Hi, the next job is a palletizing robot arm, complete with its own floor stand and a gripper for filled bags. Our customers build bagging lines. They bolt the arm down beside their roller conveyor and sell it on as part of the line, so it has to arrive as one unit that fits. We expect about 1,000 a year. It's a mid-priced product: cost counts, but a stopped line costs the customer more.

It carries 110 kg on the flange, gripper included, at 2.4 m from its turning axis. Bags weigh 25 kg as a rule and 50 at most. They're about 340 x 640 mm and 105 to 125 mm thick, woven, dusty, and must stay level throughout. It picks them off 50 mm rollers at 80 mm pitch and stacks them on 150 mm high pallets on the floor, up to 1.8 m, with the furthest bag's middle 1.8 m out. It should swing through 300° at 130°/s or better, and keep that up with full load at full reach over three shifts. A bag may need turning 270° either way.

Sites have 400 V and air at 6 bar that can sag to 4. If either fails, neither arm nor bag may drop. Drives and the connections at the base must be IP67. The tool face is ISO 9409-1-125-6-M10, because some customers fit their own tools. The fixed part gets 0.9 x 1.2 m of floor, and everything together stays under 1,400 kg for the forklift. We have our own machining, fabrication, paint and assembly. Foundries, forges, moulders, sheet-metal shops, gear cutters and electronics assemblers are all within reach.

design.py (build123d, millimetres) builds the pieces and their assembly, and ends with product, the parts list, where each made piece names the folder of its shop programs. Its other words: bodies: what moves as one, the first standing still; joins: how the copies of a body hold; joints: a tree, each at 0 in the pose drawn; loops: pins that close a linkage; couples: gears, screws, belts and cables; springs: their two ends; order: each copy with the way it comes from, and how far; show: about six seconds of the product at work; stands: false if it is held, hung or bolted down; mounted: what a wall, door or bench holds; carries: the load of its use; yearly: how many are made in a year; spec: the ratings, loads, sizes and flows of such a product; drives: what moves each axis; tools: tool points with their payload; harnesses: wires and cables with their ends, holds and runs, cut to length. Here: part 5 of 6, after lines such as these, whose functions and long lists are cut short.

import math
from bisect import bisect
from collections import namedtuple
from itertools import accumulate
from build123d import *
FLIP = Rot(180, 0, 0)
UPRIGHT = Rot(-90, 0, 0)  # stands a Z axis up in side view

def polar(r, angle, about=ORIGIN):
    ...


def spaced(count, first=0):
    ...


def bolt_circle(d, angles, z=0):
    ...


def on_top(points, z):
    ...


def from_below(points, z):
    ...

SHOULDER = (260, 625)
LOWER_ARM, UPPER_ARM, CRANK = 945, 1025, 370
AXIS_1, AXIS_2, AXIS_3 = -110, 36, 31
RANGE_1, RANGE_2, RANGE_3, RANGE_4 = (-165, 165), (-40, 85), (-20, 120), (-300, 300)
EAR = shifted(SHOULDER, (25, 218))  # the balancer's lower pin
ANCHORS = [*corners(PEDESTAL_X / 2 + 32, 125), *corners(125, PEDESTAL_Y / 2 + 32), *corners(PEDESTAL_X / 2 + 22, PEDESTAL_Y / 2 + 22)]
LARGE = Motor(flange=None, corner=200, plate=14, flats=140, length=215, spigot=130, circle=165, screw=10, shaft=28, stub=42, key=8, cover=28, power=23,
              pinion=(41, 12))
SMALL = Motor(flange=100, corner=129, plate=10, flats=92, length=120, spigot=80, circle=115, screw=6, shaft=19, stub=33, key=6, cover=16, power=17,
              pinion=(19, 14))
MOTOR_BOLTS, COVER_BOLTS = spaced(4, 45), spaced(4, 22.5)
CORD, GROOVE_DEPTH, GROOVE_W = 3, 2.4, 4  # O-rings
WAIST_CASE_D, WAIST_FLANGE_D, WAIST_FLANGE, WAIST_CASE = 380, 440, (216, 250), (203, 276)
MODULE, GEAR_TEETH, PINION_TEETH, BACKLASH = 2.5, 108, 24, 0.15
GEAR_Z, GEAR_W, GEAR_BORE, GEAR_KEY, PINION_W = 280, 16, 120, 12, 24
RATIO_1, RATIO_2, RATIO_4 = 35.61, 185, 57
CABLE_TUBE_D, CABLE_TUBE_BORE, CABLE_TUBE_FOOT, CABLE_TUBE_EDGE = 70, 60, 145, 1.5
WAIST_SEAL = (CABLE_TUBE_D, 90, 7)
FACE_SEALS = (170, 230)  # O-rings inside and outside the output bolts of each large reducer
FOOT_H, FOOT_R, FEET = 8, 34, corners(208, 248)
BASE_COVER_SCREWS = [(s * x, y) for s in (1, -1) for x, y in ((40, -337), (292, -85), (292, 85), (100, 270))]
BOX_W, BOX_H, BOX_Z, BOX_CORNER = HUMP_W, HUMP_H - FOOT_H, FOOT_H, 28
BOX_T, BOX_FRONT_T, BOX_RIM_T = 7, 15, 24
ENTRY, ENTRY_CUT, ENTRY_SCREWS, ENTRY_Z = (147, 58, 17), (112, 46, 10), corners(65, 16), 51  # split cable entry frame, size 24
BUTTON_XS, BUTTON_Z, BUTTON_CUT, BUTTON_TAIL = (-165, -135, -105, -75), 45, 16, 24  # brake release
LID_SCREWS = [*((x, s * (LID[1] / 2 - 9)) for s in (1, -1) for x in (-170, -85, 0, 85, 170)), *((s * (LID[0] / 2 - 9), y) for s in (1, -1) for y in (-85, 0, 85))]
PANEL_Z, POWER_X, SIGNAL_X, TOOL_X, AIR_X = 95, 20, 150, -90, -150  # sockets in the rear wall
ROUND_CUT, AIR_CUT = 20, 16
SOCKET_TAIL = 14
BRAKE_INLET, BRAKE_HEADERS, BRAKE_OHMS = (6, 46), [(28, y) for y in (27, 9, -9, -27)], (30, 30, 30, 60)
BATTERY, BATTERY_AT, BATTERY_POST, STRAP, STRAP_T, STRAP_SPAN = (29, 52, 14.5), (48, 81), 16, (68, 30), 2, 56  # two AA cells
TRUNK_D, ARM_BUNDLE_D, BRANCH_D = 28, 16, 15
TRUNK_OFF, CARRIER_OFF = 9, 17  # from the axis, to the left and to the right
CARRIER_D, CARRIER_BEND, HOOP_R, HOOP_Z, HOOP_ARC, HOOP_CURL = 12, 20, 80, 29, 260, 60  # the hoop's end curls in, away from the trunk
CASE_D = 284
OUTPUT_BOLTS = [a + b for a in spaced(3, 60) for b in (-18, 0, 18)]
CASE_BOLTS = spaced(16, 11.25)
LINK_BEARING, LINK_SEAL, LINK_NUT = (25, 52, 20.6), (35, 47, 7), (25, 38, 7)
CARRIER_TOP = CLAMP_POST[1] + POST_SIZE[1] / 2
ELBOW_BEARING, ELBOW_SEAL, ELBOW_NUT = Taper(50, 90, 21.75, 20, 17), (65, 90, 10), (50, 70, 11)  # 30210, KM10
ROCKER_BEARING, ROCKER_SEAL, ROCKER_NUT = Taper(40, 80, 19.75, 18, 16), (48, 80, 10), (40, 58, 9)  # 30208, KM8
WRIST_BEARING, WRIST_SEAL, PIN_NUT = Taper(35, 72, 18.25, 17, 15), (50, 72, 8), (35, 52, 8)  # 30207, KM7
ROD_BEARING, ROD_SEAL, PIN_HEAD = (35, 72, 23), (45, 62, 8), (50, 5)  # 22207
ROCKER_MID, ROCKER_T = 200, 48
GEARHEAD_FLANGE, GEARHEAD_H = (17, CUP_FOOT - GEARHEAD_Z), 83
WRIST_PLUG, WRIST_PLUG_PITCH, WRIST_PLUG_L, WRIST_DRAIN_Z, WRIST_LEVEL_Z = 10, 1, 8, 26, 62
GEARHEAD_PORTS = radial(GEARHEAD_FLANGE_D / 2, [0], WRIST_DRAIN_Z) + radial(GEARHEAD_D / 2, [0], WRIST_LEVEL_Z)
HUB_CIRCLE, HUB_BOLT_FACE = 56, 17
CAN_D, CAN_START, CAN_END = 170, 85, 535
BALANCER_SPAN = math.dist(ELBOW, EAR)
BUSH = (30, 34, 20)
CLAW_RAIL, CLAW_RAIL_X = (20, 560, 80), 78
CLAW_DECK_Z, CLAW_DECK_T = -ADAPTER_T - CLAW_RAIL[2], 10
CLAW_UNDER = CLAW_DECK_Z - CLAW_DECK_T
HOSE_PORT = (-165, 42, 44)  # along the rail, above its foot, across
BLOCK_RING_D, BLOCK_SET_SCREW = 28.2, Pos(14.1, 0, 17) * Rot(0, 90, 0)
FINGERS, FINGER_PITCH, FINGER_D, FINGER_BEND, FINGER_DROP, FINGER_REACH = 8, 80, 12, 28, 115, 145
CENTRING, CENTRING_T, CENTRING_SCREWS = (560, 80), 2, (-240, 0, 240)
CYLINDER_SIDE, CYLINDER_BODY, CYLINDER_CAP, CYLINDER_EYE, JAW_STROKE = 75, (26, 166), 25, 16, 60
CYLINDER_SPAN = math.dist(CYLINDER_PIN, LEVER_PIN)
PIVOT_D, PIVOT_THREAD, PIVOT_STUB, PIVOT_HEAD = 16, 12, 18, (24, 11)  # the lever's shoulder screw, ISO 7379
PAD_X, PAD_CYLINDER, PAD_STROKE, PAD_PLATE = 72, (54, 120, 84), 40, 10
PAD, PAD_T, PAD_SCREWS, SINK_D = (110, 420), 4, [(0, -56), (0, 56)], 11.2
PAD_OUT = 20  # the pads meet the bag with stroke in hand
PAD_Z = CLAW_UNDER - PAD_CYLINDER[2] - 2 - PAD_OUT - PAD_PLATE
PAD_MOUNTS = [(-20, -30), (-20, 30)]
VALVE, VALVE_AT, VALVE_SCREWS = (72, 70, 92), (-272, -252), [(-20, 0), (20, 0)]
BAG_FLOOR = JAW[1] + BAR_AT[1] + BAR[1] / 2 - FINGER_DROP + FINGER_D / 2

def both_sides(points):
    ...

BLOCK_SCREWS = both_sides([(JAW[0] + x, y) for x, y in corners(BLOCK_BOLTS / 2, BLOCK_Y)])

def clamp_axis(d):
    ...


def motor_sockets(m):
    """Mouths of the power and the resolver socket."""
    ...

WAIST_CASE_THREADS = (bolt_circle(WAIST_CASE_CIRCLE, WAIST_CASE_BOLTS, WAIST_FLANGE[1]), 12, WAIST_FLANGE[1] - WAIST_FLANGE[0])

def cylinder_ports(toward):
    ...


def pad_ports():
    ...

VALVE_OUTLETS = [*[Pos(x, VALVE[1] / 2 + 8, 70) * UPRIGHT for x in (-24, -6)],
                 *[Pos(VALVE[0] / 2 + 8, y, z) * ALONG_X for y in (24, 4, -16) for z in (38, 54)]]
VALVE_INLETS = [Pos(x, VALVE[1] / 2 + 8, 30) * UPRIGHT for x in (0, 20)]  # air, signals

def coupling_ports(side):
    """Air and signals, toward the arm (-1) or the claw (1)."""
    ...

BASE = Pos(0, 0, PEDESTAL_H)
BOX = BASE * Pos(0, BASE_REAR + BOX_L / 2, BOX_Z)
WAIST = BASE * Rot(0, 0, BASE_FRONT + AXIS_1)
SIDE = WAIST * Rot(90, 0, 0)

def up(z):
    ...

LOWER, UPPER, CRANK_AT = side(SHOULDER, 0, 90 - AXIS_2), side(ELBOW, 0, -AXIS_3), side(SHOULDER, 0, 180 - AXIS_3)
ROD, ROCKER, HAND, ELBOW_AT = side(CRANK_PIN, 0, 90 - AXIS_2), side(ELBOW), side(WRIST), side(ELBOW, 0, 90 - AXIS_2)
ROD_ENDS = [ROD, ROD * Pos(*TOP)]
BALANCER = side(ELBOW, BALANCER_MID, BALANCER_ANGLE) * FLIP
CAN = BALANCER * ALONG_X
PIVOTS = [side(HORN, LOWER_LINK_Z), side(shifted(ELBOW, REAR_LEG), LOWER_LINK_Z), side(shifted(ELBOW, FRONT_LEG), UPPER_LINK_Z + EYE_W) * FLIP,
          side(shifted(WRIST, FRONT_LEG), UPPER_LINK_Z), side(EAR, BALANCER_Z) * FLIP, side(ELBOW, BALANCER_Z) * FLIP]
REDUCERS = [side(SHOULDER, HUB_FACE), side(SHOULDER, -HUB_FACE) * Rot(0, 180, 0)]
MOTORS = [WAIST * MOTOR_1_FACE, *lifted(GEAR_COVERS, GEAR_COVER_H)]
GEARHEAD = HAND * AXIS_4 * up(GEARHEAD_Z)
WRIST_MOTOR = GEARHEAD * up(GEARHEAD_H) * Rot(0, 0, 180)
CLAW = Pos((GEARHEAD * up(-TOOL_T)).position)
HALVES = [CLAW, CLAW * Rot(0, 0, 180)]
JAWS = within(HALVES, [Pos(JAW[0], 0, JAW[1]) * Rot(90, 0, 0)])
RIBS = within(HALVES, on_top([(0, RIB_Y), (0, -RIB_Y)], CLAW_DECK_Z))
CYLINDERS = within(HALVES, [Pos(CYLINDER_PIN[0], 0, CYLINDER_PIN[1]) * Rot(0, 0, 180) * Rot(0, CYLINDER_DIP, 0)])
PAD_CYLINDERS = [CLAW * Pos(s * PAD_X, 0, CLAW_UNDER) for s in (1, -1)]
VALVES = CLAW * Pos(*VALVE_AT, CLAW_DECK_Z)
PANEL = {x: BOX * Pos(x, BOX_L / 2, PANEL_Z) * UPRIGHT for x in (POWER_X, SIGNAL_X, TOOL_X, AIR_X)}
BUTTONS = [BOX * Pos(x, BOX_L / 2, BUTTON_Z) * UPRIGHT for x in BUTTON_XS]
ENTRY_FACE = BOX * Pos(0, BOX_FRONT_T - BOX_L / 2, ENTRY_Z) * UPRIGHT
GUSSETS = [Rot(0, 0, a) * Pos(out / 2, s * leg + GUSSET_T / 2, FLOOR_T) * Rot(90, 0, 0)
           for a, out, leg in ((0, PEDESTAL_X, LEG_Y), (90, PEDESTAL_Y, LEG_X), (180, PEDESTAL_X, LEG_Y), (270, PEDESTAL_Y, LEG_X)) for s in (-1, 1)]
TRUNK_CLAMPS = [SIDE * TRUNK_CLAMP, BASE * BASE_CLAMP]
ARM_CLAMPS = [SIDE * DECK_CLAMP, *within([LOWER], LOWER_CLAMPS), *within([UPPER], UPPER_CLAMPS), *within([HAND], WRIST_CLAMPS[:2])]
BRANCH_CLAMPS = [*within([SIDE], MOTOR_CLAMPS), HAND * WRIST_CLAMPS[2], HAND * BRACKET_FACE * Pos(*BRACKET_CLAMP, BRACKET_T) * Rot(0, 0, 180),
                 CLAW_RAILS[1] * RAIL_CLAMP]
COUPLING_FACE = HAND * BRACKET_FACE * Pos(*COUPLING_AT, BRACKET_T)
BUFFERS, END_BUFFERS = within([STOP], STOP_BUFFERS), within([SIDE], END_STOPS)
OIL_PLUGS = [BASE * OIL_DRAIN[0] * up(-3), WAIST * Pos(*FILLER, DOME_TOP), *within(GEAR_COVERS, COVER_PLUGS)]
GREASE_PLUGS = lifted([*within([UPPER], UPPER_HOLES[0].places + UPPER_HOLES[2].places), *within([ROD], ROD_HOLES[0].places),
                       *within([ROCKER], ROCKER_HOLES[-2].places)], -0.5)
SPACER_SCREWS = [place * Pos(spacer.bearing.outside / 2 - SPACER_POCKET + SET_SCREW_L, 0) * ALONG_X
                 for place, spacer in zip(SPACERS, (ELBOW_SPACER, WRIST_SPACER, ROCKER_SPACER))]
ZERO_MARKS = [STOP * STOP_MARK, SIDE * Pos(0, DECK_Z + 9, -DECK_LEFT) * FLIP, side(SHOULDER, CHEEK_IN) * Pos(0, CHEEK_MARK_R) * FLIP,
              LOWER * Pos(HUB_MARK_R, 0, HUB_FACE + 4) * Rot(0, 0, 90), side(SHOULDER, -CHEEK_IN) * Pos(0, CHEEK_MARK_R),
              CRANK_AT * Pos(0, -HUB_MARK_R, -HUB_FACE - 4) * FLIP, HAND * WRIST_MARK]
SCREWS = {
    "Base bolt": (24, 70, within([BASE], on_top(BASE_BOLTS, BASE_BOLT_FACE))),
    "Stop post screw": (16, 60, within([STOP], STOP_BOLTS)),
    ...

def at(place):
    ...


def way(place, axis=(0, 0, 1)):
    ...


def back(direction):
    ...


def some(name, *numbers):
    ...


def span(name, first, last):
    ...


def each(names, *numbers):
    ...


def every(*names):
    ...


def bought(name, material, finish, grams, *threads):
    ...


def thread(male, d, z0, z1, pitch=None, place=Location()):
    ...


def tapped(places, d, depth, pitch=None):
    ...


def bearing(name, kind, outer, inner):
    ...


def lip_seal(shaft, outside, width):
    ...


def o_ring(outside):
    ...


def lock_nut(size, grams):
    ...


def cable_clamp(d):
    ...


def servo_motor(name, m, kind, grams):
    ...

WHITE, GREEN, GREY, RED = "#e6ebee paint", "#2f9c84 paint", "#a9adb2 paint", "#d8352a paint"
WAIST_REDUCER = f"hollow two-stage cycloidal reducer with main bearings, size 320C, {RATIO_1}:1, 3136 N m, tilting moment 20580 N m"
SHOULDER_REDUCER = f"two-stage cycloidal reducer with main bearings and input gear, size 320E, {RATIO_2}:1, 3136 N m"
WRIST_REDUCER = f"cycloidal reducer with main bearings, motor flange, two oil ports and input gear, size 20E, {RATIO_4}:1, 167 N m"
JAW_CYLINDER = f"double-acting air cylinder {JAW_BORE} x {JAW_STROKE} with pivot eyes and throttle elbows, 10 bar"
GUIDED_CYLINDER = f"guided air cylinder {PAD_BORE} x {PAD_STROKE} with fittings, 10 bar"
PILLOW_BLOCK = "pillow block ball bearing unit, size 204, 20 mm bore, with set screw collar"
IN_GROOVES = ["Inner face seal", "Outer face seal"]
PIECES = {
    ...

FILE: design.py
    "Trunk clamp": cable_clamp(TRUNK_D), "Arm clamp": cable_clamp(ARM_BUNDLE_D), "Branch clamp": cable_clamp(BRANCH_D),
    "Elbow nut": lock_nut(ELBOW_NUT, 140), "Rocker nut": lock_nut(ROCKER_NUT, 85), "Pin nut": lock_nut(PIN_NUT, 70), "Link nut": lock_nut(LINK_NUT, 30),
    **bearing("Elbow bearing", "tapered roller bearing 50 x 90 x 21.75, series 302", 178, 362),
    **bearing("Rocker bearing", "tapered roller bearing 40 x 80 x 19.75, series 302", 140, 280),
    **bearing("Wrist bearing", "tapered roller bearing 35 x 72 x 18.25, series 302", 115, 215),
    **bearing("Rod bearing", "spherical roller bearing 22207, 35 x 72 x 23, with lubrication groove", 170, 270),
    **bearing("Link bearing", "double-row angular contact ball bearing 3205-2RS, 25 x 52 x 20.6, greased for life", 80, 100),
    **bearing("Balancer bearing", "sealed spherical roller bearing, series 222, 25 x 52 x 23, greased for life", 130, 170),
    **bearing("Input bearing", "open ball bearing 6824, 120 x 150 x 16", 250, 320),
    **bearing("Gear bearing", "open ball bearing 6820, 100 x 125 x 13", 135, 175),
    **bearing("Support bearing", "sealed ball bearing 6914-2RS, 70 x 100 x 16, clearance C4", 150, 200),
    "Balancer bush": bought("wrapped composite bush {} x {} x {}".format(*BUSH), "steel, bronze and PTFE", "bronze", 30),
    "Guide strip": {**bought("PTFE guide strip 6 x 1.5, cut to length", "PTFE", "brown plastic", 10), "flexible": True},
    "Waist seal": lip_seal(*WAIST_SEAL), "Elbow seal": lip_seal(*ELBOW_SEAL), "Wrist seal": lip_seal(*WRIST_SEAL), "Rod seal": lip_seal(*ROD_SEAL),
    "Link seal": lip_seal(*LINK_SEAL), "Rocker seal": lip_seal(*ROCKER_SEAL),
    **{name: {"bought": f"ORING {d}x{CORD}", "material": "rubber NBR"} for name, d in zip(IN_GROOVES, FACE_SEALS)},
    "Waist case seal": o_ring(WAIST_CASE_D), "Tube seal": o_ring(CABLE_TUBE_D),
    "Case seal": o_ring(CASE_D), "Motor seal": o_ring(LARGE.spigot), "Wrist motor seal": o_ring(SMALL.spigot),
    **servo_motor("Motor", LARGE, "AC servo motor 4.7 kW, 400 V, 15 N m (45 peak), 9 A, 3000 rpm (4000 at most), with resolver and 24 V 35 N m brake",
                  (4200, 8600, 4600, 2300, 300)),
    **servo_motor("Wrist motor", SMALL, "AC servo motor 1.2 kW, 400 V, 3.8 N m (11 peak), 3 A, 3000 rpm (4000 at most), with resolver and 24 V 5 N m brake",
                  (1100, 1900, 1000, 550, 70)),
    "Waist reducer shaft": bought(WAIST_REDUCER, "alloy steel", WHITE, 39600),
    "Waist reducer case": bought(WAIST_REDUCER, "alloy steel", WHITE, 35500, *tapped(*WAIST_CASE_THREADS)),
    "Waist reducer input": bought(WAIST_REDUCER, "alloy steel", "steel", 3900),
    "Shoulder reducer case": bought(SHOULDER_REDUCER, "alloy steel", WHITE, 15000),
    "Shoulder reducer output": bought(SHOULDER_REDUCER, "alloy steel", "steel", 29000),
    "Shoulder input gear": bought(SHOULDER_REDUCER, "alloy steel", "steel", 300),
    "Wrist reducer case": bought(WRIST_REDUCER, "alloy steel", WHITE, 3300, *tapped(bolt_circle(SMALL.circle, MOTOR_BOLTS, GEARHEAD_H), 6, 14),
                                 *tapped(GEARHEAD_PORTS, WRIST_PLUG, WRIST_PLUG_L + 4, WRIST_PLUG_PITCH)),
    "Wrist reducer output": bought(WRIST_REDUCER, "alloy steel", "steel", 2900, *tapped([p * FLIP for p in bolt_circle(HUB_CIRCLE, spaced(6))], 10, 21)),
    "Wrist input gear": bought(WRIST_REDUCER, "alloy steel", "steel", 150),
    "Power socket": bought("heavy-duty panel connector, size 24B, 24 poles and leading earth, 16 A 500 V, IP67 with flange gasket", "aluminium", "grey paint", 260),
    "Signal socket": bought("circular panel socket M23, 12 poles, M20 mounting thread, IP67 with panel gasket", "brass", "nickel", 60,
                            thread(True, ROUND_CUT, 0, -SOCKET_TAIL, 1.5)),
    "Link socket": bought("screened circular panel socket M12, 4 poles, A-coded, M20 mounting thread, IP67 with panel gasket", "brass", "nickel", 35,
                          thread(True, ROUND_CUT, 0, -SOCKET_TAIL, 1.5)),
    "Socket nut": bought("hex lock nut M20x1.5, 24 across flats, 3 high", "brass", "nickel", 5, thread(False, ROUND_CUT, 0, 3, 1.5)),
    "Air bulkhead": bought("push-in bulkhead fitting for 8 mm hose, M16x1, with panel gasket", "brass", "nickel", 35,
                           thread(True, AIR_CUT, 0, -SOCKET_TAIL, 1)),

    "Hose coupling": bought("coupling block with M12 feed-through, 8 poles, and push-in union for 8 mm hose, IP67", "PA6", "black plastic", 60),
    "Panel nut": bought("hex lock nut M16x1, 19 across flats, 2.8 high", "brass", "nickel", 3, thread(False, AIR_CUT, 0, 2.8, 1)),
    "Battery": bought("lithium battery pack 7.2 V 2.6 Ah, primary, sleeved, with fuse and leads", "PVC", "black plastic", 38),
    "Pillow block": bought(PILLOW_BLOCK, "cast iron", GREY, 500),
    "Pillow block ring": bought(PILLOW_BLOCK, "bearing steel 100Cr6", "steel", 82, *tapped([BLOCK_SET_SCREW], 6, 4.1)),
    "Right jaw cylinder": bought(JAW_CYLINDER, "aluminium", "aluminium", 1400), "Left jaw cylinder": bought(JAW_CYLINDER, "aluminium", "aluminium", 1400),
    "Jaw piston": bought(JAW_CYLINDER, "steel", "chrome", 600),
    "Pad cylinder": bought(GUIDED_CYLINDER, "aluminium", "aluminium", 1200, *tapped(on_top(both_sides(PAD_MOUNTS), 0), 6, 14)),
    "Pad slide": bought(GUIDED_CYLINDER, "steel", "chrome", 1100, *tapped(from_below(PAD_SCREWS, PAD_Z - CLAW_UNDER), 5, PAD_PLATE)),
    "Valve island": bought("valve island with three 5/2 solenoid valves, 24 V 1 W, the jaws' bistable, with non-return inlet, regulator for the pads, "
                           "two pressure switches, silencers and fittings", "aluminium", "#cfd8e4 plastic", 700, *tapped(from_below(VALVE_SCREWS, 0), 6, 14)),
    "Bag": {**bought("woven bag of wax granules, 25 kg", "fabric", "white fabric", 25000), "prop": True},
}

# ---------------------------------------------------------------- bodies and joints
MOTOR_PARTS = ["Motor housing", "Motor stator", "Motor brake", "Motor resolver"]
WRIST_MOTOR_PARTS = [f"Wrist {name.lower()}" for name in MOTOR_PARTS]
STUDS = [*span("Link stud", 1, 5), "Elbow shaft-1"]
OUTER_RINGS, INNER_RINGS = (span(f"Link bearing {part}", 1, 4) + some(f"Balancer bearing {part}", 1, 2) for part in ("outer", "inner"))
ON_PIN = ["Rod pin", "Rod spacer", "Rod bearing inner", "Rod bush", "Pin nut"]
CLAMPS = span("Trunk clamp", 1, len(TRUNK_CLAMPS)) + span("Arm clamp", 1, len(ARM_CLAMPS)) + span("Branch clamp", 1, len(BRANCH_CLAMPS))


def on_studs(*numbers):
    return [copy for k in numbers for copy in (STUDS[k - 1], INNER_RINGS[k - 1], f"Link nut-{k}")]


def in_eyes(*numbers):
    return [copy for k in numbers for copy in (OUTER_RINGS[k - 1], f"Link seal-{k}", f"Link cap-{k}")]


def with_screws(clamps):
    return clamps + [f"Clamp screw-{CLAMPS.index(clamp) + 1}" for clamp in clamps]


def share(name, count, k):
    """The k-th set of so many copies."""
    return span(name, count * (k - 1) + 1, count * k)


def jaw_parts(k):
    counts = {"Jaw shaft": 1, "Jaw lever": 1, "Jaw arm": 2, "Locking assembly": 2, "Pillow block ring": 2, "Block set screw": 2, "Finger bar": 1,
              "Bar screw": 4, "Bag stop": 2, "Bag stop screw": 4, "Finger": FINGERS, "Finger screw": FINGERS, "Centring plate": 1, "Centring screw": len(CENTRING_SCREWS)}
    return [copy for name, count in counts.items() for copy in share(name, count, k)] + some("Shoulder screw", k)


SIDES = {1: "right", 2: "left"}
BODIES = {
    "base": ["Base-1"],
    "waist": [*each(["Waist reducer case", "Waist case seal", "Waist housing", "Waist seal", "Frame", "Stop pin", "Keeper", "Keeper screw", "Horn screw",
                     "Ear screw", "Front buffer", "Gear bearing outer", "Cable carrier", "Frame dowel", "Diamond pin"]),
              *each(["Shoulder reducer case", "Case seal", "Gear cover"], 1, 2),
              *each([*MOTOR_PARTS, "Motor seal", "Motor gasket", "Motor cover", "End buffer"], 1, 2, 3),
              *every("Waist case screw", "Frame screw", "Carrier screw", "Cheek screw", "Motor screw"), *span("Cover screw", 1, 12),
              *span("Oil plug", 2, len(OIL_PLUGS)), *on_studs(1, 5), *some("Zero mark", 2, 3, 5),
              *with_screws(["Trunk clamp-1", "Arm clamp-1", *span("Branch clamp", 1, 3)])],
    "centre gear": each(["Waist reducer input", "Centre gear", "Input bearing inner", "Gear bearing inner"]),
    "rotor 1": ["Motor rotor-1", "Waist pinion-1"],
    "rotor 2": ["Motor rotor-2", "Shoulder input gear-1", "Draw screw-1"],
    "rotor 3": ["Motor rotor-3", "Shoulder input gear-2", "Draw screw-2"],
    "lower arm": [*each(["Lower arm", "Shoulder reducer output", "Support bearing outer", "Elbow sleeve", "Elbow nut", "Rocker nut"]),
                  *share("Output bolt", len(OUTPUT_BOLTS), 1), *every("Elbow shaft screw"), *on_studs(6),
                  *each(["Elbow bearing inner", "Rocker bearing inner", "Arm buffer"], 1, 2),
                  *each(IN_GROOVES, 2), "Zero mark-4", *with_screws(some("Arm clamp", 2, 3))],
    "crank": [*each(["Crank", "Support bearing inner", *ON_PIN]), "Shoulder reducer output-2", *share("Output bolt", len(OUTPUT_BOLTS), 2),
              *each(IN_GROOVES, 3), "Zero mark-6"],
    "parallel rod": ["Parallel rod-1", *each(["Rod bearing outer", "Rod ring"], 1, 2), *span("Rod seal", 1, 4), *span("Grease plug", 5, 8)],
    "upper arm": ["Upper arm-1", *each(["Elbow bearing outer", "Elbow seal", "Wrist bearing outer", "Wrist seal"], 1, 2), *each(ON_PIN, 2),
                  *each(["Elbow spacer", "Wrist spacer"]), *some("Spacer set screw", 1, 2), *span("Grease plug", 1, 4), *with_screws(span("Arm clamp", 4, 6))],
    "rocker": [*each(["Rocker", "Rocker cap", "Rocker seal"]), *some("Rocker bearing outer", 1, 2), *on_studs(2, 3), *every("Rocker screw"),
               "Rocker spacer-1", "Spacer set screw-3", *some("Grease plug", 9, 10)],
    "lower link": ["Lower link-1", *in_eyes(1, 2)],
    "upper link": ["Upper link-1", *in_eyes(3, 4)],
    "balancer": [*each(["Balancer head", "Balancer tube", "Balancer gland", "Balancer bush", "Outer spring", "Inner spring"]), *in_eyes(6)],
    "balancer rod": [*each(["Balancer rod", "Balancer piston", "Guide strip", "Piston nut", "Balancer eye"]), *in_eyes(5)],
    "wrist": [*each(["Wrist housing", "Wrist shaft", "Wrist sleeve", "Wrist cap", "Wrist reducer case", *WRIST_MOTOR_PARTS, "Wrist motor seal",
                     "Wrist motor gasket", "Wrist motor cover", "Hose bracket", "Hose coupling"]), *each(["Coupling screw", "Wrist oil plug"], 1, 2),
              *every("Wrist shaft screw", "Gearhead screw", "Wrist motor screw", "Bracket screw"), *span("Cover screw", 13, 16),
              *some("Wrist bearing inner", 1, 2), "Pin nut-3", *on_studs(4), *each(["Keeper", "Keeper screw"], 2),
              "Zero mark-7", *with_screws([*some("Arm clamp", 7, 8), *some("Branch clamp", 4, 5)])],
    "rotor 4": each(["Wrist motor rotor", "Wrist input gear", "Wrist draw screw"]),
    "claw": [*each(["Wrist reducer output", "Tool flange", "Tool dowel", "Pilot ring", "Claw adapter", "Claw deck", "Valve island"]),
             *each(["Claw rail", "End plate", "Cylinder foot", "Foot pin", "Foot set screw", "Pad cylinder"], 1, 2),
             *each(["Rail dowel", "Deck rib", "Pillow block"], 1, 2, 3, 4), *span("Block nut", 1, len(BLOCK_SCREWS)), *with_screws(["Branch clamp-6"]),
             *every("Flange screw", "Adapter screw", "Rail screw", "End plate screw", "Deck screw", "Block screw", "Mounting screw", "Rib screw", "Foot screw")],
    **{f"{hand} jaw": jaw_parts(k) for k, hand in SIDES.items()},
    **{f"{hand} cylinder": [f"{hand.title()} jaw cylinder-1"] for hand in SIDES.values()},
    **{f"{hand} piston": some("Jaw piston", k) for k, hand in SIDES.items()},
    **{f"{hand} pad": [*each(["Pad slide", "Top pad", "Pad facing"], k), *share("Pad screw", len(PAD_SCREWS), k)] for k, hand in SIDES.items()},
    "bag": ["Bag-1"],
}

UP, DOWN, RIGHT, LEFT = [0, 0, 1], [0, 0, -1], way(SIDE), back(way(SIDE))
FORWARD = (1, 0, 0)


def joint(name, on, moves, place, axis, kind="hinge", **more):
    return {"name": name, "type": kind, "on": on, "moves": moves, "at": at(place), "axis": axis, **more}


def from_pose(limits, angle):
    return [limit - angle for limit in limits]


BALANCER_TRAVEL = [LOWER_ARM - math.dist(SHOULDER, EAR) - BALANCER_SPAN, math.dist(polar(LOWER_ARM, 90 - RANGE_2[1], SHOULDER), EAR) - BALANCER_SPAN]
JAWS_OPEN = {f"{hand} piston": JAW_STROKE for hand in SIDES.values()}
JOINTS = [
    joint("axis 1", "base", "waist", BASE * up(WAIST_CASE[0]), UP, range=from_pose(RANGE_1, AXIS_1)),
    # the controller keeps the arms 25 to 155 degrees apart, and the arm buffers stop them just beyond; here each runs with the other set midway
    joint("axis 2", "waist", "lower arm", REDUCERS[0], LEFT, range=from_pose(RANGE_2, AXIS_2), after={"axis 3": 20 - AXIS_3, "axis 4": 90}),
    joint("axis 3", "waist", "crank", REDUCERS[1], LEFT, range=from_pose(RANGE_3, AXIS_3), after={"axis 2": 50 - AXIS_2}),
    joint("elbow", "lower arm", "upper arm", UPPER, LEFT),
    joint("crank pin", "crank", "parallel rod", ROD, LEFT),
    joint("rocker", "lower arm", "rocker", ROCKER * up(ROCKER_MID), LEFT),
    joint("horn pin", "waist", "lower link", PIVOTS[0], LEFT),
    joint("rocker pin", "rocker", "upper link", PIVOTS[2], LEFT),
    joint("wrist pivot", "upper arm", "wrist", HAND, LEFT),
    joint("balancer pin", "lower arm", "balancer", BALANCER, LEFT),
    joint("balancer stroke", "balancer", "balancer rod", CAN * up(CAN_END), way(CAN), "slide", range=BALANCER_TRAVEL),
    joint("axis 4", "wrist", "claw", GEARHEAD, UP, range=list(RANGE_4)),
    joint("centre gear", "waist", "centre gear", BASE * up(GEAR_Z), UP),
    joint("rotor 1", "waist", "rotor 1", MOTORS[0], UP),
    joint("rotor 2", "waist", "rotor 2", MOTORS[1], LEFT),
    joint("rotor 3", "waist", "rotor 3", MOTORS[2], LEFT),
    joint("rotor 4", "wrist", "rotor 4", WRIST_MOTOR, UP),
    *[entry for k, hand in SIDES.items() for entry in (
        joint(f"{hand} jaw", "claw", f"{hand} jaw", JAWS[k - 1], way(JAWS[k - 1])),
        joint(f"{hand} cylinder", "claw", f"{hand} cylinder", CYLINDERS[k - 1], way(JAWS[k - 1])),
        joint(f"{hand} piston", f"{hand} cylinder", f"{hand} piston", CYLINDERS[k - 1], way(CYLINDERS[k - 1], FORWARD), "slide", range=[0, JAW_STROKE]),
        joint(f"{hand} pad", "claw", f"{hand} pad", PAD_CYLINDERS[k - 1], UP, "slide", range=[PAD_OUT - PAD_STROKE, PAD_OUT]))],
    # the bag lies on the fingers and falls freely when they open
    joint("bag drop", "claw", "bag", CLAW * up(BAG_FLOOR), DOWN, "slide", range=[0, 150], loose=True, after=JAWS_OPEN),
]
LOOPS = [{"between": bodies, "at": at(place), "axis": axis} for bodies, place, axis in (
    (["parallel rod", "upper arm"], ROD_ENDS[1], LEFT), (["lower link", "rocker"], PIVOTS[1], LEFT), (["upper link", "wrist"], PIVOTS[3], LEFT),
    (["balancer rod", "waist"], PIVOTS[4], LEFT),
    *[([f"{hand} piston", f"{hand} jaw"], CYLINDERS[k - 1] * Pos(CYLINDER_SPAN, 0, 0), way(JAWS[k - 1])) for k, hand in SIDES.items()])]
COUPLES = [
    {"follows": "centre gear", "drive": "axis 1", "ratio": -RATIO_1, "between": ["Waist reducer input-1", "Waist reducer shaft-1"], "unit": True},
    {"follows": "rotor 1", "drive": "centre gear", "ratio": -GEAR_TEETH / PINION_TEETH, "between": ["Waist pinion-1", "Centre gear-1"]},
    *[{"follows": f"rotor {k + 1}", "drive": f"axis {k + 1}", "ratio": RATIO_2, "between": each(["Shoulder input gear", "Shoulder reducer output"], k),
       "unit": True} for k in (1, 2)],
    {"follows": "rotor 4", "drive": "axis 4", "ratio": RATIO_4, "between": each(["Wrist input gear", "Wrist reducer output"]), "unit": True},
]
# With 110 kg on the flange, claw included, weight asks up to 2680 N m of axis 2, 1580 after the balancer, and 1360 N m of axis 3.
# The levelling links carry the wrist's moment to the frame. The waist's bearings are tilted by 6200 N m at rest and 14800 with both drives at their peak.
DRIVES = [
    *[{"joint": f"axis {k}", "by": each(["Motor stator", "Motor rotor"], k), "rated": rated, "peak": peak, "speed": speed, "brake": True}
      for k, rated, peak, speed in ((1, 1850, 5500, 145), (2, 2300, 6500, 110), (3, 2300, 5000, 120))],
    {"joint": "axis 4", "by": each(["Wrist motor stator", "Wrist motor rotor"]), "rated": 165, "peak": 400, "speed": 400, "brake": True},
    *[{"joint": f"{hand} piston", "by": [f"{hand.title()} jaw cylinder-1", f"Jaw piston-{k}"], "rated": 1120, "peak": 1680, "speed": 250}
      for k, hand in SIDES.items()],  # pulling the jaws shut at 4 and at 6 bar
    *[{"joint": f"{hand} pad", "by": each(["Pad cylinder", "Pad slide"], k), "rated": 628, "peak": 750, "speed": 250}
      for k, hand in SIDES.items()],  # at the regulator's 5 bar, and at 6 bar
]


def joins(kind, copies, others):
    """Joins each copy to the other at its place in the list, or all of them to one."""
    return [[a, b, kind] for a, b in zip(copies, [others] * len(copies) if isinstance(others, str) else others)]


LEGS = span("Leg", 1, 4)
LINK_EYES = ["Lower link-1"] * 2 + ["Upper link-1"] * 2 + ["Balancer eye-1", "Balancer head-1"]
JOINS = [  # welds are MAG, but the earth post is stud-welded; the zero marks are glued on at calibration
    *joins("weld", LEGS + span("Gusset", 1, len(GUSSETS)), "Floor plate-1"), *joins("weld", LEGS, "Top plate-1"),
    *joins("weld", span("Gusset", 1, len(GUSSETS)), some("Leg", 4, 1, 1, 2, 2, 3, 3, 4)),
    *joins("weld", span("Front rail", 1, 4) * 2, some("Leg", 3, 1, 3, 1, 4, 2, 4, 2)),
    *joins("weld", span("Side rail", 1, 4) * 2, some("Leg", 4, 2, 4, 2, 1, 3, 1, 3)),
    *joins("weld", each(["Front rail", "Side rail"], 1, 2), "Floor plate-1"), *joins("weld", each(["Front rail", "Side rail"], 3, 4), "Top plate-1"),
    ["Earth post-1", "Box lid-1", "weld"], ["Battery pad-1", "Battery strap-1", "glue"],
    ["Balancer head-1", "Balancer tube-1", "weld"], *joins("weld", some("Jaw lever", 1, 2), some("Jaw shaft", 1, 2)),
    ["Stop dowel-1", "Base-1", "press"], *joins("press", each(["Centre gear", "Input bearing inner", "Gear bearing inner"]), "Waist reducer input-1"),
    *joins("press", each(["Waist seal", "Frame dowel", "Diamond pin"]), "Waist housing-1"),
    ["Waist pinion-1", "Motor rotor-1", "press"],  # shrunk on warm, so that no force goes through the motor's bearings
    ["Support bearing inner-1", "Crank-1", "press"],
    *joins("press", each(["Elbow bearing outer", "Elbow seal", "Wrist bearing outer", "Wrist seal"], 1, 2) + each(["Elbow spacer", "Wrist spacer"]), "Upper arm-1"),
    *joins("press", [*some("Rocker bearing outer", 1, 2), "Rocker spacer-1", "Rocker seal-1", "Rocker cap-1"], "Rocker-1"),
    *joins("press", [*each(["Rod bearing outer", "Rod ring"], 1, 2), *some("Rod seal", 2, 4)], "Parallel rod-1"),
    *joins("press", some("Rod seal", 1, 3), some("Rod ring", 1, 2)),
    *joins("press", span("Link stud", 1, 5), each(["Frame", "Rocker", "Rocker", "Wrist housing", "Frame"])),
    *[entry for k, eye in enumerate(LINK_EYES, 1) for entry in joins("press", in_eyes(k), eye)],
    *joins("press", INNER_RINGS, STUDS), ["Balancer bush-1", "Balancer gland-1", "press"],
    ["Wrist cap-1", "Wrist housing-1", "press"],
    ["Tool dowel-1", "Tool flange-1", "press"], *joins("press", span("Rail dowel", 1, 4), some("Claw rail", 1, 2, 1, 2)),
    *joins("clamp", span("Locking assembly", 1, 4) * 2, span("Jaw arm", 1, 4) + some("Jaw shaft", 1, 1, 2, 2)),
    *joins("glue", some("Pad facing", 1, 2), some("Top pad", 1, 2)),
    *joins("glue", span("Zero mark", 1, len(ZERO_MARKS)), each(["Stop post", "Frame", "Frame", "Lower arm", "Frame", "Crank", "Wrist housing"])),
]


# ---------------------------------------------------------------- order of assembly
def put(copies, direction=UP, travel=60):
    return {"put": [copies] if isinstance(copies, str) else copies, "from": direction, "travel": travel}


def group(name, first, *steps):
    return {"group": name, "steps": [{"put": [first] if isinstance(first, str) else first}, *steps]}


def driven(copies, places, travel):
    """Screws, plugs or clamps, each along its own axis; those that point one way share a step."""
    steps = {}
    for copy, place in zip(copies, places):
        steps.setdefault(tuple(way(place)), []).append(copy)
    return [put(names, list(direction), travel) for direction, names in steps.items()]


def screwed(name, first=1, last=None):
    _, length, places = SCREWS[name]
    return driven(span(name, first, last or len(places)), places[first - 1:], length + 20)


def clamped(*clamps):
    places = [(TRUNK_CLAMPS + ARM_CLAMPS + BRANCH_CLAMPS)[CLAMPS.index(clamp)] for clamp in clamps]
    return driven(clamps, places, 20) + driven(with_screws(list(clamps))[len(clamps):], places, 25)


def marked(*numbers):
    return driven(some("Zero mark", *numbers), [ZERO_MARKS[k - 1] for k in numbers], 20)


def greased(first, last):
    return driven(span("Grease plug", first, last), GREASE_PLUGS[first - 1:], 10)


def motor_steps(k, *gear):
    out = way(MOTORS[k - 1])
    return [group(f"motor {k}", each([*MOTOR_PARTS, "Motor rotor"], k), *[put(copy, back(out)) for copy in (f"Motor seal-{k}", *gear)],
                  put(f"Motor gasket-{k}", out), put(f"Motor cover-{k}", out),
                  *screwed("Cover screw", 4 * k - 3, 4 * k)), put(f"@motor {k}", out, 120), *screwed("Motor screw", 4 * k - 3, 4 * k)]


def shoulder_steps(k, out):
    bolts, rim = len(OUTPUT_BOLTS), len(CASE_BOLTS)
    return [group(f"reducer {k + 1}", each(["Shoulder reducer case", "Shoulder reducer output"], k), put(each(IN_GROOVES, k + 1), back(out))),
            put(f"@reducer {k + 1}", out, 120), *screwed("Output bolt", bolts * (k - 1) + 1, bolts * k), put(f"Case seal-{k}", out),
            put(f"Gear cover-{k}", out), *screwed("Cheek screw", rim * (k - 1) + 1, rim * k), put(share("Oil plug", 2, k + 1), out, 30),
            *motor_steps(k + 1, f"Shoulder input gear-{k}", f"Draw screw-{k}")]


def rings(name, *numbers):
    return each([f"{name} outer", f"{name} inner"], *numbers)


def eye_steps(*numbers):
    return [step for k in numbers
            for step in (put([OUTER_RINGS[k - 1], INNER_RINGS[k - 1]], way(PIVOTS[k - 1])), put(f"Link seal-{k}", back(way(PIVOTS[k - 1])), 20))]


def closing_steps(*numbers):
    return [put(f"{name}-{k}", way(PIVOTS[k - 1]), 30) for k in numbers for name in ("Link nut", "Link cap")]


def jaw_steps(k):
    out, near = way(HALVES[k - 1], FORWARD), way(JAWS[k - 1])
    ends = ((2 * k - 1, near), (2 * k, back(near)))
    return [group(f"rake {k}", f"Finger bar-{k}", put(share("Finger", FINGERS, k), DOWN), put(share("Finger screw", FINGERS, k), out, 20),
                  put(f"Centring plate-{k}", back(out), 20),
                  put(share("Centring screw", len(CENTRING_SCREWS), k), back(out), 20)),
            group(f"jaw {k}", f"Jaw shaft-{k}", put(f"Jaw lever-{k}", back(near), 330),
                  *[put(each(["Pillow block", "Pillow block ring"], n), end, 100) for n, end in ends],
                  put(share("Block set screw", 2, k), out, 20)),
            put(f"@jaw {k}", DOWN, 100), *screwed("Block screw", 4 * k - 3, 4 * k), put(share("Block nut", 4, k), UP, 20),
            *[put(f"{name}-{n}", end, 30) for n, end in ends for name in ("Locking assembly", "Jaw arm")], put(f"@rake {k}", DOWN, 100),
            *screwed("Bar screw", 4 * k - 3, 4 * k),
            put([f"{SIDES[k].title()} jaw cylinder-1", f"Jaw piston-{k}"]), put(f"Foot pin-{k}", near, 110), put(f"Foot set screw-{k}", UP, 20),
            {"put": [f"Shoulder screw-{k}"], "path": [[-(CYLINDER_EYE + PIVOT_STUB + 0.5) * v for v in near], [0, 0, 60]]}]


REAR, ALONG_CAN = [0, 1, 0], way(CAN)
# The robot is built on a stand, open below; clips and cable entry are really closed last, round the harness. The second shoulder reducer centres itself on
# the support bearing before its screws are tightened. The balancer is shut in a press and hung on with the lower arm upright, held at that length by a
# split sleeve on its rod that comes off when the arm leans. Oil goes into all four gear cases by their upper plugs once the motors are on
ROBOT_STEPS = [
    group("strap", "Battery strap-1", put("Battery pad-1", DOWN)),
    group("connector box", "Connector box-1",
          put(["Power socket-1", "Air bulkhead-1", "Link socket-1", "Signal socket-1", *span("Brake button", 1, 4)], REAR),
          *screwed("Socket screw"), put([*span("Panel nut", 1, 5), *some("Socket nut", 1, 2), *span("Power socket nut", 1, 4)], back(REAR), 30),
          put(each(["Measurement board", "Brake board", "Battery"]), UP, BOX_H), put("@strap"), *screwed("Board screw"),
          *screwed("Earth screw", 1, 5)),
    put("@connector box", REAR), put(span("Sealing washer", 1, 4), REAR, 20), *screwed("Box screw"),
    put("Cable entry-1", REAR, 30), *screwed("Entry screw"), *screwed("Earth screw", 6, 6), *screwed("Earth screw", 8),
    put("Stop dowel-1"), put("Stop post-1"), *screwed("Stop post screw"), *driven(some("Buffer", 1, 2), BUFFERS, 20), *marked(1),
    group("cable tube", "Cable tube-1", put("Tube seal-1", DOWN)), put("@cable tube"), *screwed("Tube screw"), put(each(IN_GROOVES), UP, 200),
    put(each(["Waist reducer shaft", "Waist reducer case"]), UP, 200), *screwed("Waist shaft bolt"), put("Waist case seal-1", UP, 80),
    group("centre gear", "Waist reducer input-1", put("Centre gear-1"), put(rings("Gear bearing")), put(rings("Input bearing"), DOWN)),
    put("@centre gear", UP, 100),
    put("Waist housing-1", UP, 120), *screwed("Waist case screw"), put(each(["Waist seal", "Frame dowel", "Diamond pin"])),
    *driven(some("Oil plug", 1, 2), OIL_PLUGS, 30),
    group("frame", "Frame-1", put("Stop pin-1", DOWN), put("Keeper-1"), *screwed("Keeper screw", 1, 1), put("Link stud-1", RIGHT), put("Link stud-5", LEFT),
          *screwed("Horn screw"), *screwed("Ear screw"), put("Front buffer-1", UP, 30), *driven(span("End buffer", 1, 3), END_BUFFERS, 20),
          *marked(2, 3, 5)),
    put("@frame"), *screwed("Frame screw"), put("Cable carrier-1", DOWN, CARRIER_TOP + 10), *screwed("Carrier screw"),
    *clamped(*some("Trunk clamp", 1, 2), "Arm clamp-1", *span("Branch clamp", 1, 3)), *motor_steps(1, "Waist pinion-1"),
    group("crank", "Crank-1", *marked(6), put(rings("Support bearing"), RIGHT)),
    group("lower arm", "Lower arm-1", *marked(4), put(some("Arm buffer", 1, 2), way(LOWER * UPRIGHT), 20),
          *clamped(*some("Arm clamp", 2, 3)), put("@crank", LEFT, 160)),
    put("@lower arm", way(LOWER, FORWARD), 450), *shoulder_steps(1, RIGHT), *shoulder_steps(2, LEFT),
    group("upper arm", "Upper arm-1", put(each(["Elbow spacer", "Wrist spacer"]), RIGHT, 120), *driven(some("Spacer set screw", 1, 2), SPACER_SCREWS, 20),
          *[put(copies, out) for k, out in ((1, RIGHT), (2, LEFT))
            for copies in (rings("Elbow bearing", k), rings("Wrist bearing", k), each(["Elbow seal", "Wrist seal"], k))],
          *clamped(*span("Arm clamp", 4, 6)), *greased(1, 4)),
    put("@upper arm", way(LOWER, FORWARD), 200), put("Elbow shaft-1", LEFT, 360), *screwed("Elbow shaft screw"), put("Elbow sleeve-1", RIGHT, 180),
    put("Elbow nut-1", RIGHT, 140),
    group("parallel rod", "Parallel rod-1", put(rings("Rod bearing", 1), RIGHT), put(rings("Rod bearing", 2), RIGHT), put(some("Rod ring", 1, 2), RIGHT),
          put(some("Rod seal", 1, 3), RIGHT), put(some("Rod seal", 2, 4), LEFT), put(some("Rod spacer", 1, 2), LEFT), *greased(5, 8)),
    put("@parallel rod", way(CRANK_AT, FORWARD), 130), put(some("Rod pin", 1, 2), LEFT, 140), put(some("Rod bush", 1, 2), RIGHT),
    put(some("Pin nut", 1, 2), RIGHT, 20),
    group("wrist motor", each([*WRIST_MOTOR_PARTS, "Wrist motor rotor"]), put("Wrist motor seal-1", DOWN), put("Wrist input gear-1", DOWN),
          *screwed("Wrist draw screw"), put("Wrist motor gasket-1"), put("Wrist motor cover-1"), *screwed("Cover screw", 13)),
    group("wrist", "Wrist housing-1", *marked(7), put("Link stud-4", RIGHT), put("Keeper-2", LEFT), *screwed("Keeper screw", 2),
          *clamped(*some("Arm clamp", 7, 8), "Branch clamp-4"), put(each(["Wrist reducer case", "Wrist reducer output"]), DOWN), *screwed("Gearhead screw"),
          put("@wrist motor", UP, 120), *screwed("Wrist motor screw"), put("Tool flange-1", DOWN), *screwed("Flange screw"), put("Tool dowel-1", DOWN),
          put("Hose bracket-1", LEFT, 20), *screwed("Bracket screw"), *clamped("Branch clamp-5"), put("Hose coupling-1", LEFT, 20),
          put(some("Coupling screw", 1, 2), LEFT, 25), put(some("Wrist oil plug", 1, 2), way(HAND, FORWARD), 45)),
    put("@wrist", way(UPPER, FORWARD), 150), put("Wrist shaft-1", LEFT, 200), *screwed("Wrist shaft screw"), put("Wrist sleeve-1", RIGHT),
    put("Pin nut-3", RIGHT), put("Wrist cap-1", RIGHT),
    group("upper link", "Upper link-1", *eye_steps(3, 4)), put("@upper link", RIGHT),
    group("rocker", "Rocker-1", put("Rocker spacer-1", RIGHT, 100), *driven(["Spacer set screw-3"], SPACER_SCREWS[2:], 30),
          put(rings("Rocker bearing", 1), RIGHT), put(rings("Rocker bearing", 2), LEFT), put(["Rocker seal-1", "Link stud-3"], LEFT),
          put("Link stud-2", RIGHT), *screwed("Rocker screw"), *greased(9, 10)),
    put("@rocker", RIGHT, 130), put("Rocker nut-1", RIGHT), put("Rocker cap-1", RIGHT), *closing_steps(3, 4),
    group("lower link", "Lower link-1", *eye_steps(1, 2)), put("@lower link", RIGHT), *closing_steps(1, 2),
    group("pull rod", "Balancer rod-1", put("Balancer piston-1", back(ALONG_CAN)), put("Piston nut-1", back(ALONG_CAN)),
          {"put": ["Guide strip-1"], "in_place": "wound"}),
    group("gland", "Balancer gland-1", put("Balancer bush-1", ALONG_CAN)),
    group("balancer", "Balancer head-1", put("Balancer tube-1", ALONG_CAN),
          *[put(copy, ALONG_CAN, 600) for copy in ("@pull rod", "Inner spring-1", "Outer spring-1", "@gland")], put("Balancer eye-1", ALONG_CAN),
          *eye_steps(5, 6)),
    put("@balancer", LEFT), *closing_steps(5, 6),
    put("Base cover-1", DOWN), put(span("Base cover screw", 1, len(BASE_COVER_SCREWS)), DOWN, 20),
    group("lid", "Box lid-1", put("Earth post-1", DOWN), *screwed("Earth screw", 7, 7)),
    put("Lid gasket-1"), put(span("Lid spacer", 1, len(LID_SCREWS)), UP, 20), put("@lid"), put(span("Lid screw", 1, len(LID_SCREWS)), UP, 30),
]
CLAW_STEPS = [
    *[step for k in SIDES for step in (group(f"rail {k}", f"Claw rail-{k}", put(f"Rail dowel-{k}"), put(f"Rail dowel-{k + 2}", DOWN)), put(f"@rail {k}"))],
    *screwed("Deck screw"), *clamped("Branch clamp-6"), put("End plate-1", back(REAR)), put("End plate-2", REAR), *screwed("End plate screw"),
    put(span("Deck rib", 1, len(RIBS))), *screwed("Rib screw"), put([*some("Cylinder foot", 1, 2), "Valve island-1"]), *screwed("Foot screw"),
    *[put(each(["Pad cylinder", "Pad slide"], k), DOWN) for k in SIDES], *screwed("Mounting screw"),
    *[step for k in SIDES for step in (group(f"pad {k}", f"Top pad-{k}", put(f"Pad facing-{k}", DOWN)), put(f"@pad {k}", DOWN))],
    put(span("Pad screw", 1, 2 * len(PAD_SCREWS)), DOWN, 20), *jaw_steps(1), *jaw_steps(2),
    put(some("Bag stop", 2, 3), REAR), *screwed("Bag stop screw", 3, 6),
]
ORDER = [
    {"put": ["Floor plate-1"]}, put(LEGS), put(span("Front rail", 1, 4), UP, 100), put(span("Side rail", 1, 4), UP, 100), put(span("Gusset", 1, len(GUSSETS))),
    put("Top plate-1"), put(span("Floor anchor", 1, len(ANCHORS))), put(some("Guide sleeve", 1, 2)),
    group("robot", "Base-1", *ROBOT_STEPS), put("@robot"),
    *[{"put": some("Base bolt", *numbers), "path": [[0, 0, 130], [s * 500, 0, 0]]} for s, numbers in ((1, (1, 4, 5, 8)), (-1, (2, 3, 6, 7)))],
    put("Pilot ring-1", DOWN), put("Claw adapter-1", DOWN), *screwed("Adapter screw"),
    group("claw", "Claw deck-1", *CLAW_STEPS), put("@claw", DOWN, 120),
    # axis 4 is turned to bring each screw out from under the wrist for tightening
    *[{"put": some("Rail screw", *numbers), "path": [[0, 0, 38], [0, s * 400, 0]]} for s, numbers in ((-1, (1, 2, 5, 6)), (1, (3, 4, 7, 8)))],
    # the jaws really close round the bag; here it slides in before the stops at that end are fitted
    put("Bag-1", back(REAR), 700), put(some("Bag stop", 1, 4), back(REAR)), *screwed("Bag stop screw", 1, 2), *screwed("Bag stop screw", 7),
]


# ---------------------------------------------------------------- wiring, inside the links
# Rails, all fused in the control cabinet, through the sockets in the connector box:
#   4 x 400 V three-phase from the servo drives, 9 A to motors 1 to 3 and 3 A to motor 4: power socket, one screened cable a motor, with earth and brake pair.
#   Its screen is gripped all round in the cable entry and in the motor's plug. Earth comes by the socket's leading contact; each earth wire has its own post.
#   +24V_RUN, 3 A, opens the brakes. It comes through both contactors in series, and reaches each coil by the rest contact of its button and the brake board.
#   +24V_SERVICE, 1 A, is live only while the cabinet's key switch stands at brake release; a pressed button then opens its brake alone.
#   24 V 0.1 A and RS-485 for the measurement board: M12 link socket. The board feeds the four resolvers by screened cables, whose drain wires end on it;
#   its 7.2 V battery keeps the turn counts, and is watched.
#   24 V 0.3 A for the claw's valves and pressure switches: M23 signal socket, whose plug fits no other, and tool cable. Air at 6 bar: bulkhead, 8 mm hose.
#   Both end at the coupling on the wrist, from which the claw has leads of its own.
# The stop buttons and both monitored contactors are in the cabinet: they cut the drives and the coils' current itself, and the brakes close.
# The jaws' valve keeps its state and its air.
def resolver_nets(k):
    return ["EXC_P", "EXC_N", f"SIN{k}_P", f"SIN{k}_N", f"COS{k}_P", f"COS{k}_N", "GND"]


def motor_nets(k):
    return [f"U{k}", f"V{k}", "PE", f"W{k}", f"BRAKE{k}", "GND"]


def button_nets(k):
    """Common, rest contact and working contact."""
    return [f"BRAKE{k}", "+24V_RUN", "+24V_SERVICE"]


def end(copy, by, place, **more):
    return {"on": copy, "by": by, "at": at(place), "out": way(place), "row": way(place, FORWARD), **more}


def ring_terminal(screw, k, out):
    d, _, places = SCREWS[screw]
    return {"on": f"{screw}-{k}", "by": f"ring M{d}", "at": at(places[k - 1]), "out": out, "row": way(places[k - 1])}


def points(frame, *spots):
    return [at(frame * Pos(*spot)) for spot in spots]


def breakout(frame, spot, along):
    return {"at": at(frame * Pos(*spot)), "along": way(frame, along)}


def sleeved(*via, cover="braid"):
    return {"via": list(via), "cover": cover}


def cable(kind, start, finish, nets, colours, amps, first=1, second=1):
    return {"kind": kind, "from": start, "to": finish,
            "cores": [[net, str(first + n), str(second + n), colour, amps * (net != "PE")] for n, (net, colour) in enumerate(zip(nets, colours))]}


def hose(d, start, finish):
    return {"kind": f"black PU hose {d}x{d - 2}", "colour": "black", "d": d, "from": start, "to": finish}


def air_line(name, outlet, copy, port, *via):
    return {"name": name, "ends": {"valve": end("Valve island-1", "fitting", VALVES * VALVE_OUTLETS[outlet]), "port": end(copy, "fitting", port)},
            "runs": [["valve", *via, "port"]], "cables": [hose(6, "valve", "port")], "after": "Shoulder screw-2"}


COLOURS = ["white", "brown", "green", "yellow", "grey", "pink", "blue", "red"]  # DIN 47100
INWARD = {x: place * up(-SOCKET_TAIL) * FLIP for x, place in PANEL.items()}
# housing, frame, size, plug, the way its cables leave, mm2 and amps of a phase
MOTOR_ENDS = {1: ("Motor housing-1", MOTORS[0], LARGE, "M23 6", way(MOTORS[0], (-0.6, 0, -0.8)), 1.5, 9),
              2: ("Motor housing-2", MOTORS[1], LARGE, "M23 6", None, 1.5, 9),
              3: ("Motor housing-3", MOTORS[2], LARGE, "M23 6", None, 1.5, 9),
              4: ("Wrist motor housing-1", WRIST_MOTOR, SMALL, "M17 6", way(SIDE, (0.5, -0.866, 0)), 0.75, 3)}
BUNDLES = [TRUNK_D] * len(TRUNK_CLAMPS) + [ARM_BUNDLE_D] * len(ARM_CLAMPS) + [BRANCH_D] * len(BRANCH_CLAMPS)
HOLD_NAMES = ["post", "base", "deck", "lower 1", "lower 2", "upper 1", "upper 2", "upper 3", "prong", "horn", "left", "right", "rear", "cup", "bracket", "rail"]
CLIPS = [(name, {"by": copy, "at": at(place * clamp_axis(d)), "along": way(place, FORWARD)})
         for name, copy, place, d in zip(HOLD_NAMES, CLAMPS, TRUNK_CLAMPS + ARM_CLAMPS + BRANCH_CLAMPS, BUNDLES)]
TIE_GAP, COIL_Z, HOOP_TIES, ROD_TIE = (CARRIER_D + TRUNK_D) / 2 + 1, FOOT_H + TRUNK_D / 2 + 2, (205, 240), 150
SPIRAL = [(*polar(r, angle), COIL_Z) for r, angle in ((257, 185), (252, 230), (245, 275), (236, 320), (225, 365), (208, 410), (186, 455), (180, 500),
                                                      (175, 545), (162, 590), (138, 635), (112, 680))]
MOTOR_COLOURS = ["brown", "black", "green-yellow", "grey", "white", "blue"]
TOOL_NETS = ["TOOL_24V", "TOOL_0V", "JAWS_SHUT", "JAWS_OPEN", "RIGHT_PAD", "LEFT_PAD", "AIR_OK", "JAWS_TIGHT"]


def motor_cores(k):
    """Net, pin, the end in the connector box, colour, mm2 and amps of each core of a motor's cable."""
    (*_, mm2, amps), coil = MOTOR_ENDS[k], 24 / BRAKE_OHMS[k - 1]
    ends = [f"power.{3 * k - 2}", f"power.{3 * k - 1}", f"earth {k}.1", f"power.{3 * k}", f"brake {k}.1", f"brake {k}.2"]
    return list(zip(motor_nets(k), "123456", ends, MOTOR_COLOURS, [mm2] * 4 + [0.34] * 2, [amps, amps, 0, amps, coil, coil]))


def coupling_ends(side):
    return {name: end("Hose coupling-1", by, COUPLING_FACE * port)
            for name, by, port in zip(("union", "feed-through"), ("fitting", "M12 8"), coupling_ports(side))}


def socket_end(copy, x, count, circle):
    return end(copy, "solder", INWARD[x], pins={str(n): at(INWARD[x] * p) for n, p in enumerate(bolt_circle(circle, spaced(count)), 1)})


ARM_HARNESS = {
    "name": "Arm", "after": "Link cap-6",

    "ends": {
        "power": end("Power socket-1", "ferrule", INWARD[POWER_X],
                     pins={"PE": at(INWARD[POWER_X] * Pos(-50, 0, 0)),
                           **{str(n + 1): at(INWARD[POWER_X] * Pos(6.7 * (n % 12 - 5.5), 16 * (n // 12) - 8, 0)) for n in range(24)}}),
        "tool": socket_end("Signal socket-1", TOOL_X, 8, 12), "air": end("Air bulkhead-1", "fitting", INWARD[AIR_X]),
        **{f"earth {k}": ring_terminal("Earth screw", k, back(REAR)) for k in range(1, 6)},
        "jackets": {"by": "strip", **breakout(BOX, (-6, -5, 62), (0, 1, 0.2))},
        "brake supply": {"board": "Brake board-1", "ref": "J1"},
        **{f"{name} {k}": {"board": board, "ref": f"J{k + 1}", "keyed": "numbered sleeves and stepped lengths"}
           for name, board in (("input", "Measurement board-1"), ("brake", "Brake board-1")) for k in MOTOR_ENDS},
        **{f"{name} {k}": end(copy, by, frame * socket, keyed="lengths that reach only their own motor", **({"exit": leaves} if leaves else {}))
           for k, (copy, frame, size, plug, leaves, _, _) in MOTOR_ENDS.items()
           for name, by, socket in zip(("motor", "resolver"), (plug, "M12 8"), motor_sockets(size))},
        **coupling_ends(-1),
    },
    "holds": {
        **dict(CLIPS[:-2]),
        "box": {"by": "Cable entry-1", "at": at(ENTRY_FACE * up(ENTRY[2] / 2)), "along": REAR},
        **{f"hoop {k}": {"tie": "Cable carrier-1", **breakout(WAIST * Rot(0, 0, angle), (HOOP_R + TIE_GAP, 0, HOOP_Z), (0, 1, 0))}
           for k, angle in enumerate(HOOP_TIES, 1)},
        "rod": {"tie": "Cable carrier-1", **breakout(WAIST, (0, TIE_GAP - CARRIER_OFF, ROD_TIE), UP)},
        "box fan": breakout(BOX, (0, -83, ENTRY_Z), (0, 1, 0)), "inputs": breakout(BOX, (26, -38, 100), (0.7, 0.3, 0.6)),
        "cores": breakout(BOX, (-6, 30, 70), (0, 1, 0.2)), "brakes": breakout(BOX, (-68, 10, 88), (-0.6, -0.8, 0)),
    },
    "runs": [
        ["tool", 260, "box fan"], ["air", 295, "box fan"], ["box fan", 80, "inputs"], ["box fan", 33.5, "box"],
        ["box fan", 81, "jackets", 37, "cores"], *[["cores", 140 - 10 * k, f"earth {k}"] for k in MOTOR_ENDS],
        {"via": ["cores", 105, "power"], "cover": "ties"}, {"via": ["cores", 125, "brakes"], "cover": "ties"},
        *[[f"{name}s", length, f"{name} {k}"] for name, lengths in (("input", (125, 110, 96, 102)), ("brake", (100, 110, 125, 140)))
          for k, length in enumerate(lengths, 1)],
        {"via": ["power", 265, "brake supply"], "cover": "ties"}, ["power", 170, "earth 5"],
        # along the base's wall, in a spiral to the carrier's hoop, and up axis 1 beside its rod
        sleeved("box", 330, *points(BASE, (-8, 300, 56), (-60, 240, 44), (-140, 214, 40)), "base", 2200, *points(BASE, *SPIRAL), "hoop 1", 61, "hoop 2",
                246, *points(WAIST, (6, -88, 29), (46, -45, 53), (24, -5, 99)), "rod", 201, "post"),
        sleeved("post", 315, *points(SIDE, (0, 390, -20), (8, 392, -70), (22, 372, -140), (26, 352, -215)), "rear"),
        *[["rear", length, *points(SIDE, (-25, 365, -282), (-72, 425, -285)), f"{name} 1"] for name, length in (("motor", 235), ("resolver", 245))],
        sleeved("post", 365, *points(SIDE, (3, 390, -20), (18, 388, -70), (34, 365, -140), (45, 352, -215), (75, 349, -247)), "left"),
        *[["left", length, *points(SIDE, (190, 352, -275), (250, 385, -390)), f"{name} 3"] for name, length in (("motor", 340), ("resolver", 360))],
        sleeved("post", 215, *points(SIDE, (3, 392, 20), (30, 392, 60), (85, 356, 66)), "right"),
        *[["right", length, *points(SIDE, (190, 368, 96), (235, 382, 140), (255, 372, 260), (260, 390, 400)), f"{name} 2"]
          for name, length in (("motor", 520), ("resolver", 545))],
        sleeved("post", 215, *points(SIDE, (12, 398, 0), (55, 402, 15), (105, 360, 32)), "deck",
                900, *points(SIDE, (215, 375, 40), (265, 490, 41)), *points(LOWER, (0, -15, 41), (220, -30, 40), (380, -25, -15)), "lower 1", 122, "lower 2",
                655, *points(LOWER, (760, 20, -30), (900, 85, -10)), *points(UPPER, (-85, 70, 10), (-40, 145, 25)), "upper 1", 200, "upper 2", 222, "upper 3"),
        sleeved("prong", 290, *points(HAND, (150, -5, 52), (220, -10, 60), (285, -14, 50)), "cup", cover="grey braid"),
        *[["cup", length, *points(HAND, (322, -55, -60), (298, -80, -104)), f"{name} 4"] for name, length in (("motor", 215), ("resolver", 245))],
        sleeved("upper 3", 871, *points(UPPER, (510, 120, 20), (620, 35, 22), (730, 80, 22), (830, 10, 18), (915, 0, 8), (990, -55, 5)),
                *points(HAND, (35, -80, 20)), "prong", 165, "horn", cover="grey braid"),
        ["horn", 215, "union"], ["horn", 175, "feed-through"],
    ],
    "wires": [["+24V_RUN", "power.22", "brake supply.1", "0.75 mm2 red", 3], ["GND", "power.23", "brake supply.2", "0.75 mm2 blue", 3],
              ["+24V_SERVICE", "power.24", "brake supply.3", "0.75 mm2 orange", 1], ["PE", "power.PE", "earth 5.1", "2.5 mm2 green-yellow"],
              *[[net, f"jackets.{k}{pin}", to, f"{mm2} mm2 {colour}", amps] for k in MOTOR_ENDS for net, pin, to, colour, mm2, amps in motor_cores(k)]],
    "cables": [
        *[{"kind": f"6x{mm2} screened robot cable", "from": "jackets", "to": f"motor {k}",
           "cores": [[net, f"{k}{pin}", pin, f"{colour} {size} mm2", amps] for net, pin, _, colour, size, amps in motor_cores(k)]}
          for k, (*_, mm2, _) in MOTOR_ENDS.items()],
        *[cable("7x0.14 screened robot cable", f"input {k}", f"resolver {k}", resolver_nets(k), COLOURS, 0.05) for k in MOTOR_ENDS],  # three pairs, drain wire
        cable("8x0.25 robot cable", "tool", "feed-through", TOOL_NETS, COLOURS, 0.3), hose(8, "air", "union"),
    ],
}
HARNESSES = [
    ARM_HARNESS,
    {"name": "Claw", "after": "Rail screw-1", "holds": {**dict(CLIPS[-2:]), "coil": {**breakout(HAND, (465, 168, 34), FORWARD), "body": "wrist"}},
     "ends": {**coupling_ends(1), "valve air": end("Valve island-1", "fitting", VALVES * VALVE_INLETS[0]),
              "valves": end("Valve island-1", "M12 8", VALVES * VALVE_INLETS[1])},
     "runs": [["union", 81, "coil"], ["feed-through", 39, "coil"],
              sleeved("coil", 290, *points(HAND, (500, 135, 28), (465, 100, 28), (430, 135, 40), (465, 172, 55)), "bracket",
                      1010, *points(CLAW, (-336, 185, 290), (-362, 245, 162), (-330, 380, 152), (-215, 345, 160), (-137, 205, 100), (-125, 75, 35)), "rail"),
              ["rail", 315, "valve air"], ["rail", 265, "valves"]],
     "cables": [cable("8x0.25 robot cable", "feed-through", "valves", TOOL_NETS, COLOURS, 0.3), hose(8, "union", "valve air")]},
    {"name": "Link", "after": "Board screw-1", "runs": [["signal", 120, "link"]],
     "ends": {"signal": socket_end("Link socket-1", SIGNAL_X, 4, 5), "link": {"board": "Measurement board-1", "ref": "J1"}},
     "cables": [cable("4x0.25 screened cable", "signal", "link", ["+24V", "GND", "LINK_A", "LINK_B"], COLOURS, 0.1)]},
    {"name": "Battery", "after": "Board screw-1", "runs": [{"via": ["battery", 100, "backup"], "cover": "twisted"}],
     "ends": {"battery": end("Battery-1", "lead", BOX * Pos(BATTERY_AT[0], BATTERY_AT[1] - BATTERY[1] / 2, BOX_T + BATTERY[2] / 2) * Rot(90, 0, 0)),
              "backup": {"board": "Measurement board-1", "ref": "J6"}},
     "wires": [["VBAT", "battery.1", "backup.1", "AWG24 red", 0.05], ["GND", "battery.2", "backup.2", "AWG24 black", 0.05]]},
    {"name": "Buttons", "after": "Board screw-1",
     "ends": {"board": {"board": "Brake board-1", "ref": "J6"},
              **{f"button {k}": end(f"Brake button-{k}", "solder", place * up(-BUTTON_TAIL) * FLIP, pitch=4) for k, place in enumerate(BUTTONS, 1)}},
     "holds": {"fan": breakout(BOX, (-139, 36, 57), REAR)},
     "runs": [{"via": ["board", 110, "fan"], "cover": "ties"}, *[["fan", length, f"button {k}"] for k, length in enumerate((95, 88, 97, 115), 1)]],
     "wires": [[net, f"button {k}.{pin}", f"board.{3 * k + pin - 3}", f"AWG22 {colour}", 24 / BRAKE_OHMS[k - 1]] for k in MOTOR_ENDS
               for pin, net, colour in zip((1, 2, 3), button_nets(k), (COLOURS[k - 1], "red", "orange"))]},
    *[{"name": f"{name} earth", "after": "Link cap-6", "ends": {"box": ring_terminal("Earth screw", *box), "far": ring_terminal("Earth screw", *far)},
       "runs": [["box", length, "far"]], "wires": [["PE", "box.1", "far.1", f"{mm2} mm2 green-yellow"]]}
      for name, box, far, length, mm2 in (("Lid", (6, back(REAR)), (7, FORWARD), 300, 2.5), ("Base", (8, DOWN), (9, DOWN), 110, 4))],
    *[air_line(f"Left jaw hose {n + 1}", n, "Left jaw cylinder-1", CYLINDERS[1] * port, 220) for n, port in enumerate(cylinder_ports(-1))],
    *[air_line(f"Right jaw hose {n + 1}", 2 + n, "Right jaw cylinder-1", CYLINDERS[0] * port, (680, 600)[n],
               *points(CLAW, *[(x, HOSE_PORT[0], CLAW_DECK_Z + HOSE_PORT[1] + 8 * n + 2) for x in (-CLAW_RAIL_X, CLAW_RAIL_X)]))
      for n, port in enumerate(cylinder_ports(1))],
    *[air_line(f"{hand.title()} pad hose {n + 1}", 2 + 2 * k + n, f"Pad cylinder-{k}", PAD_CYLINDERS[k - 1] * port, 400 + 30 * n,
               *points(CLAW, (-160, -225, -62), (-CLAW_RAIL_X, HOSE_PORT[0] + 14 * k + 7 * n - 24, -62), (-20, -135, -85), (85 - 60 * k, -105, -125 - 12 * n)))
      for k, hand in SIDES.items() for n, port in enumerate(pad_ports())],
]
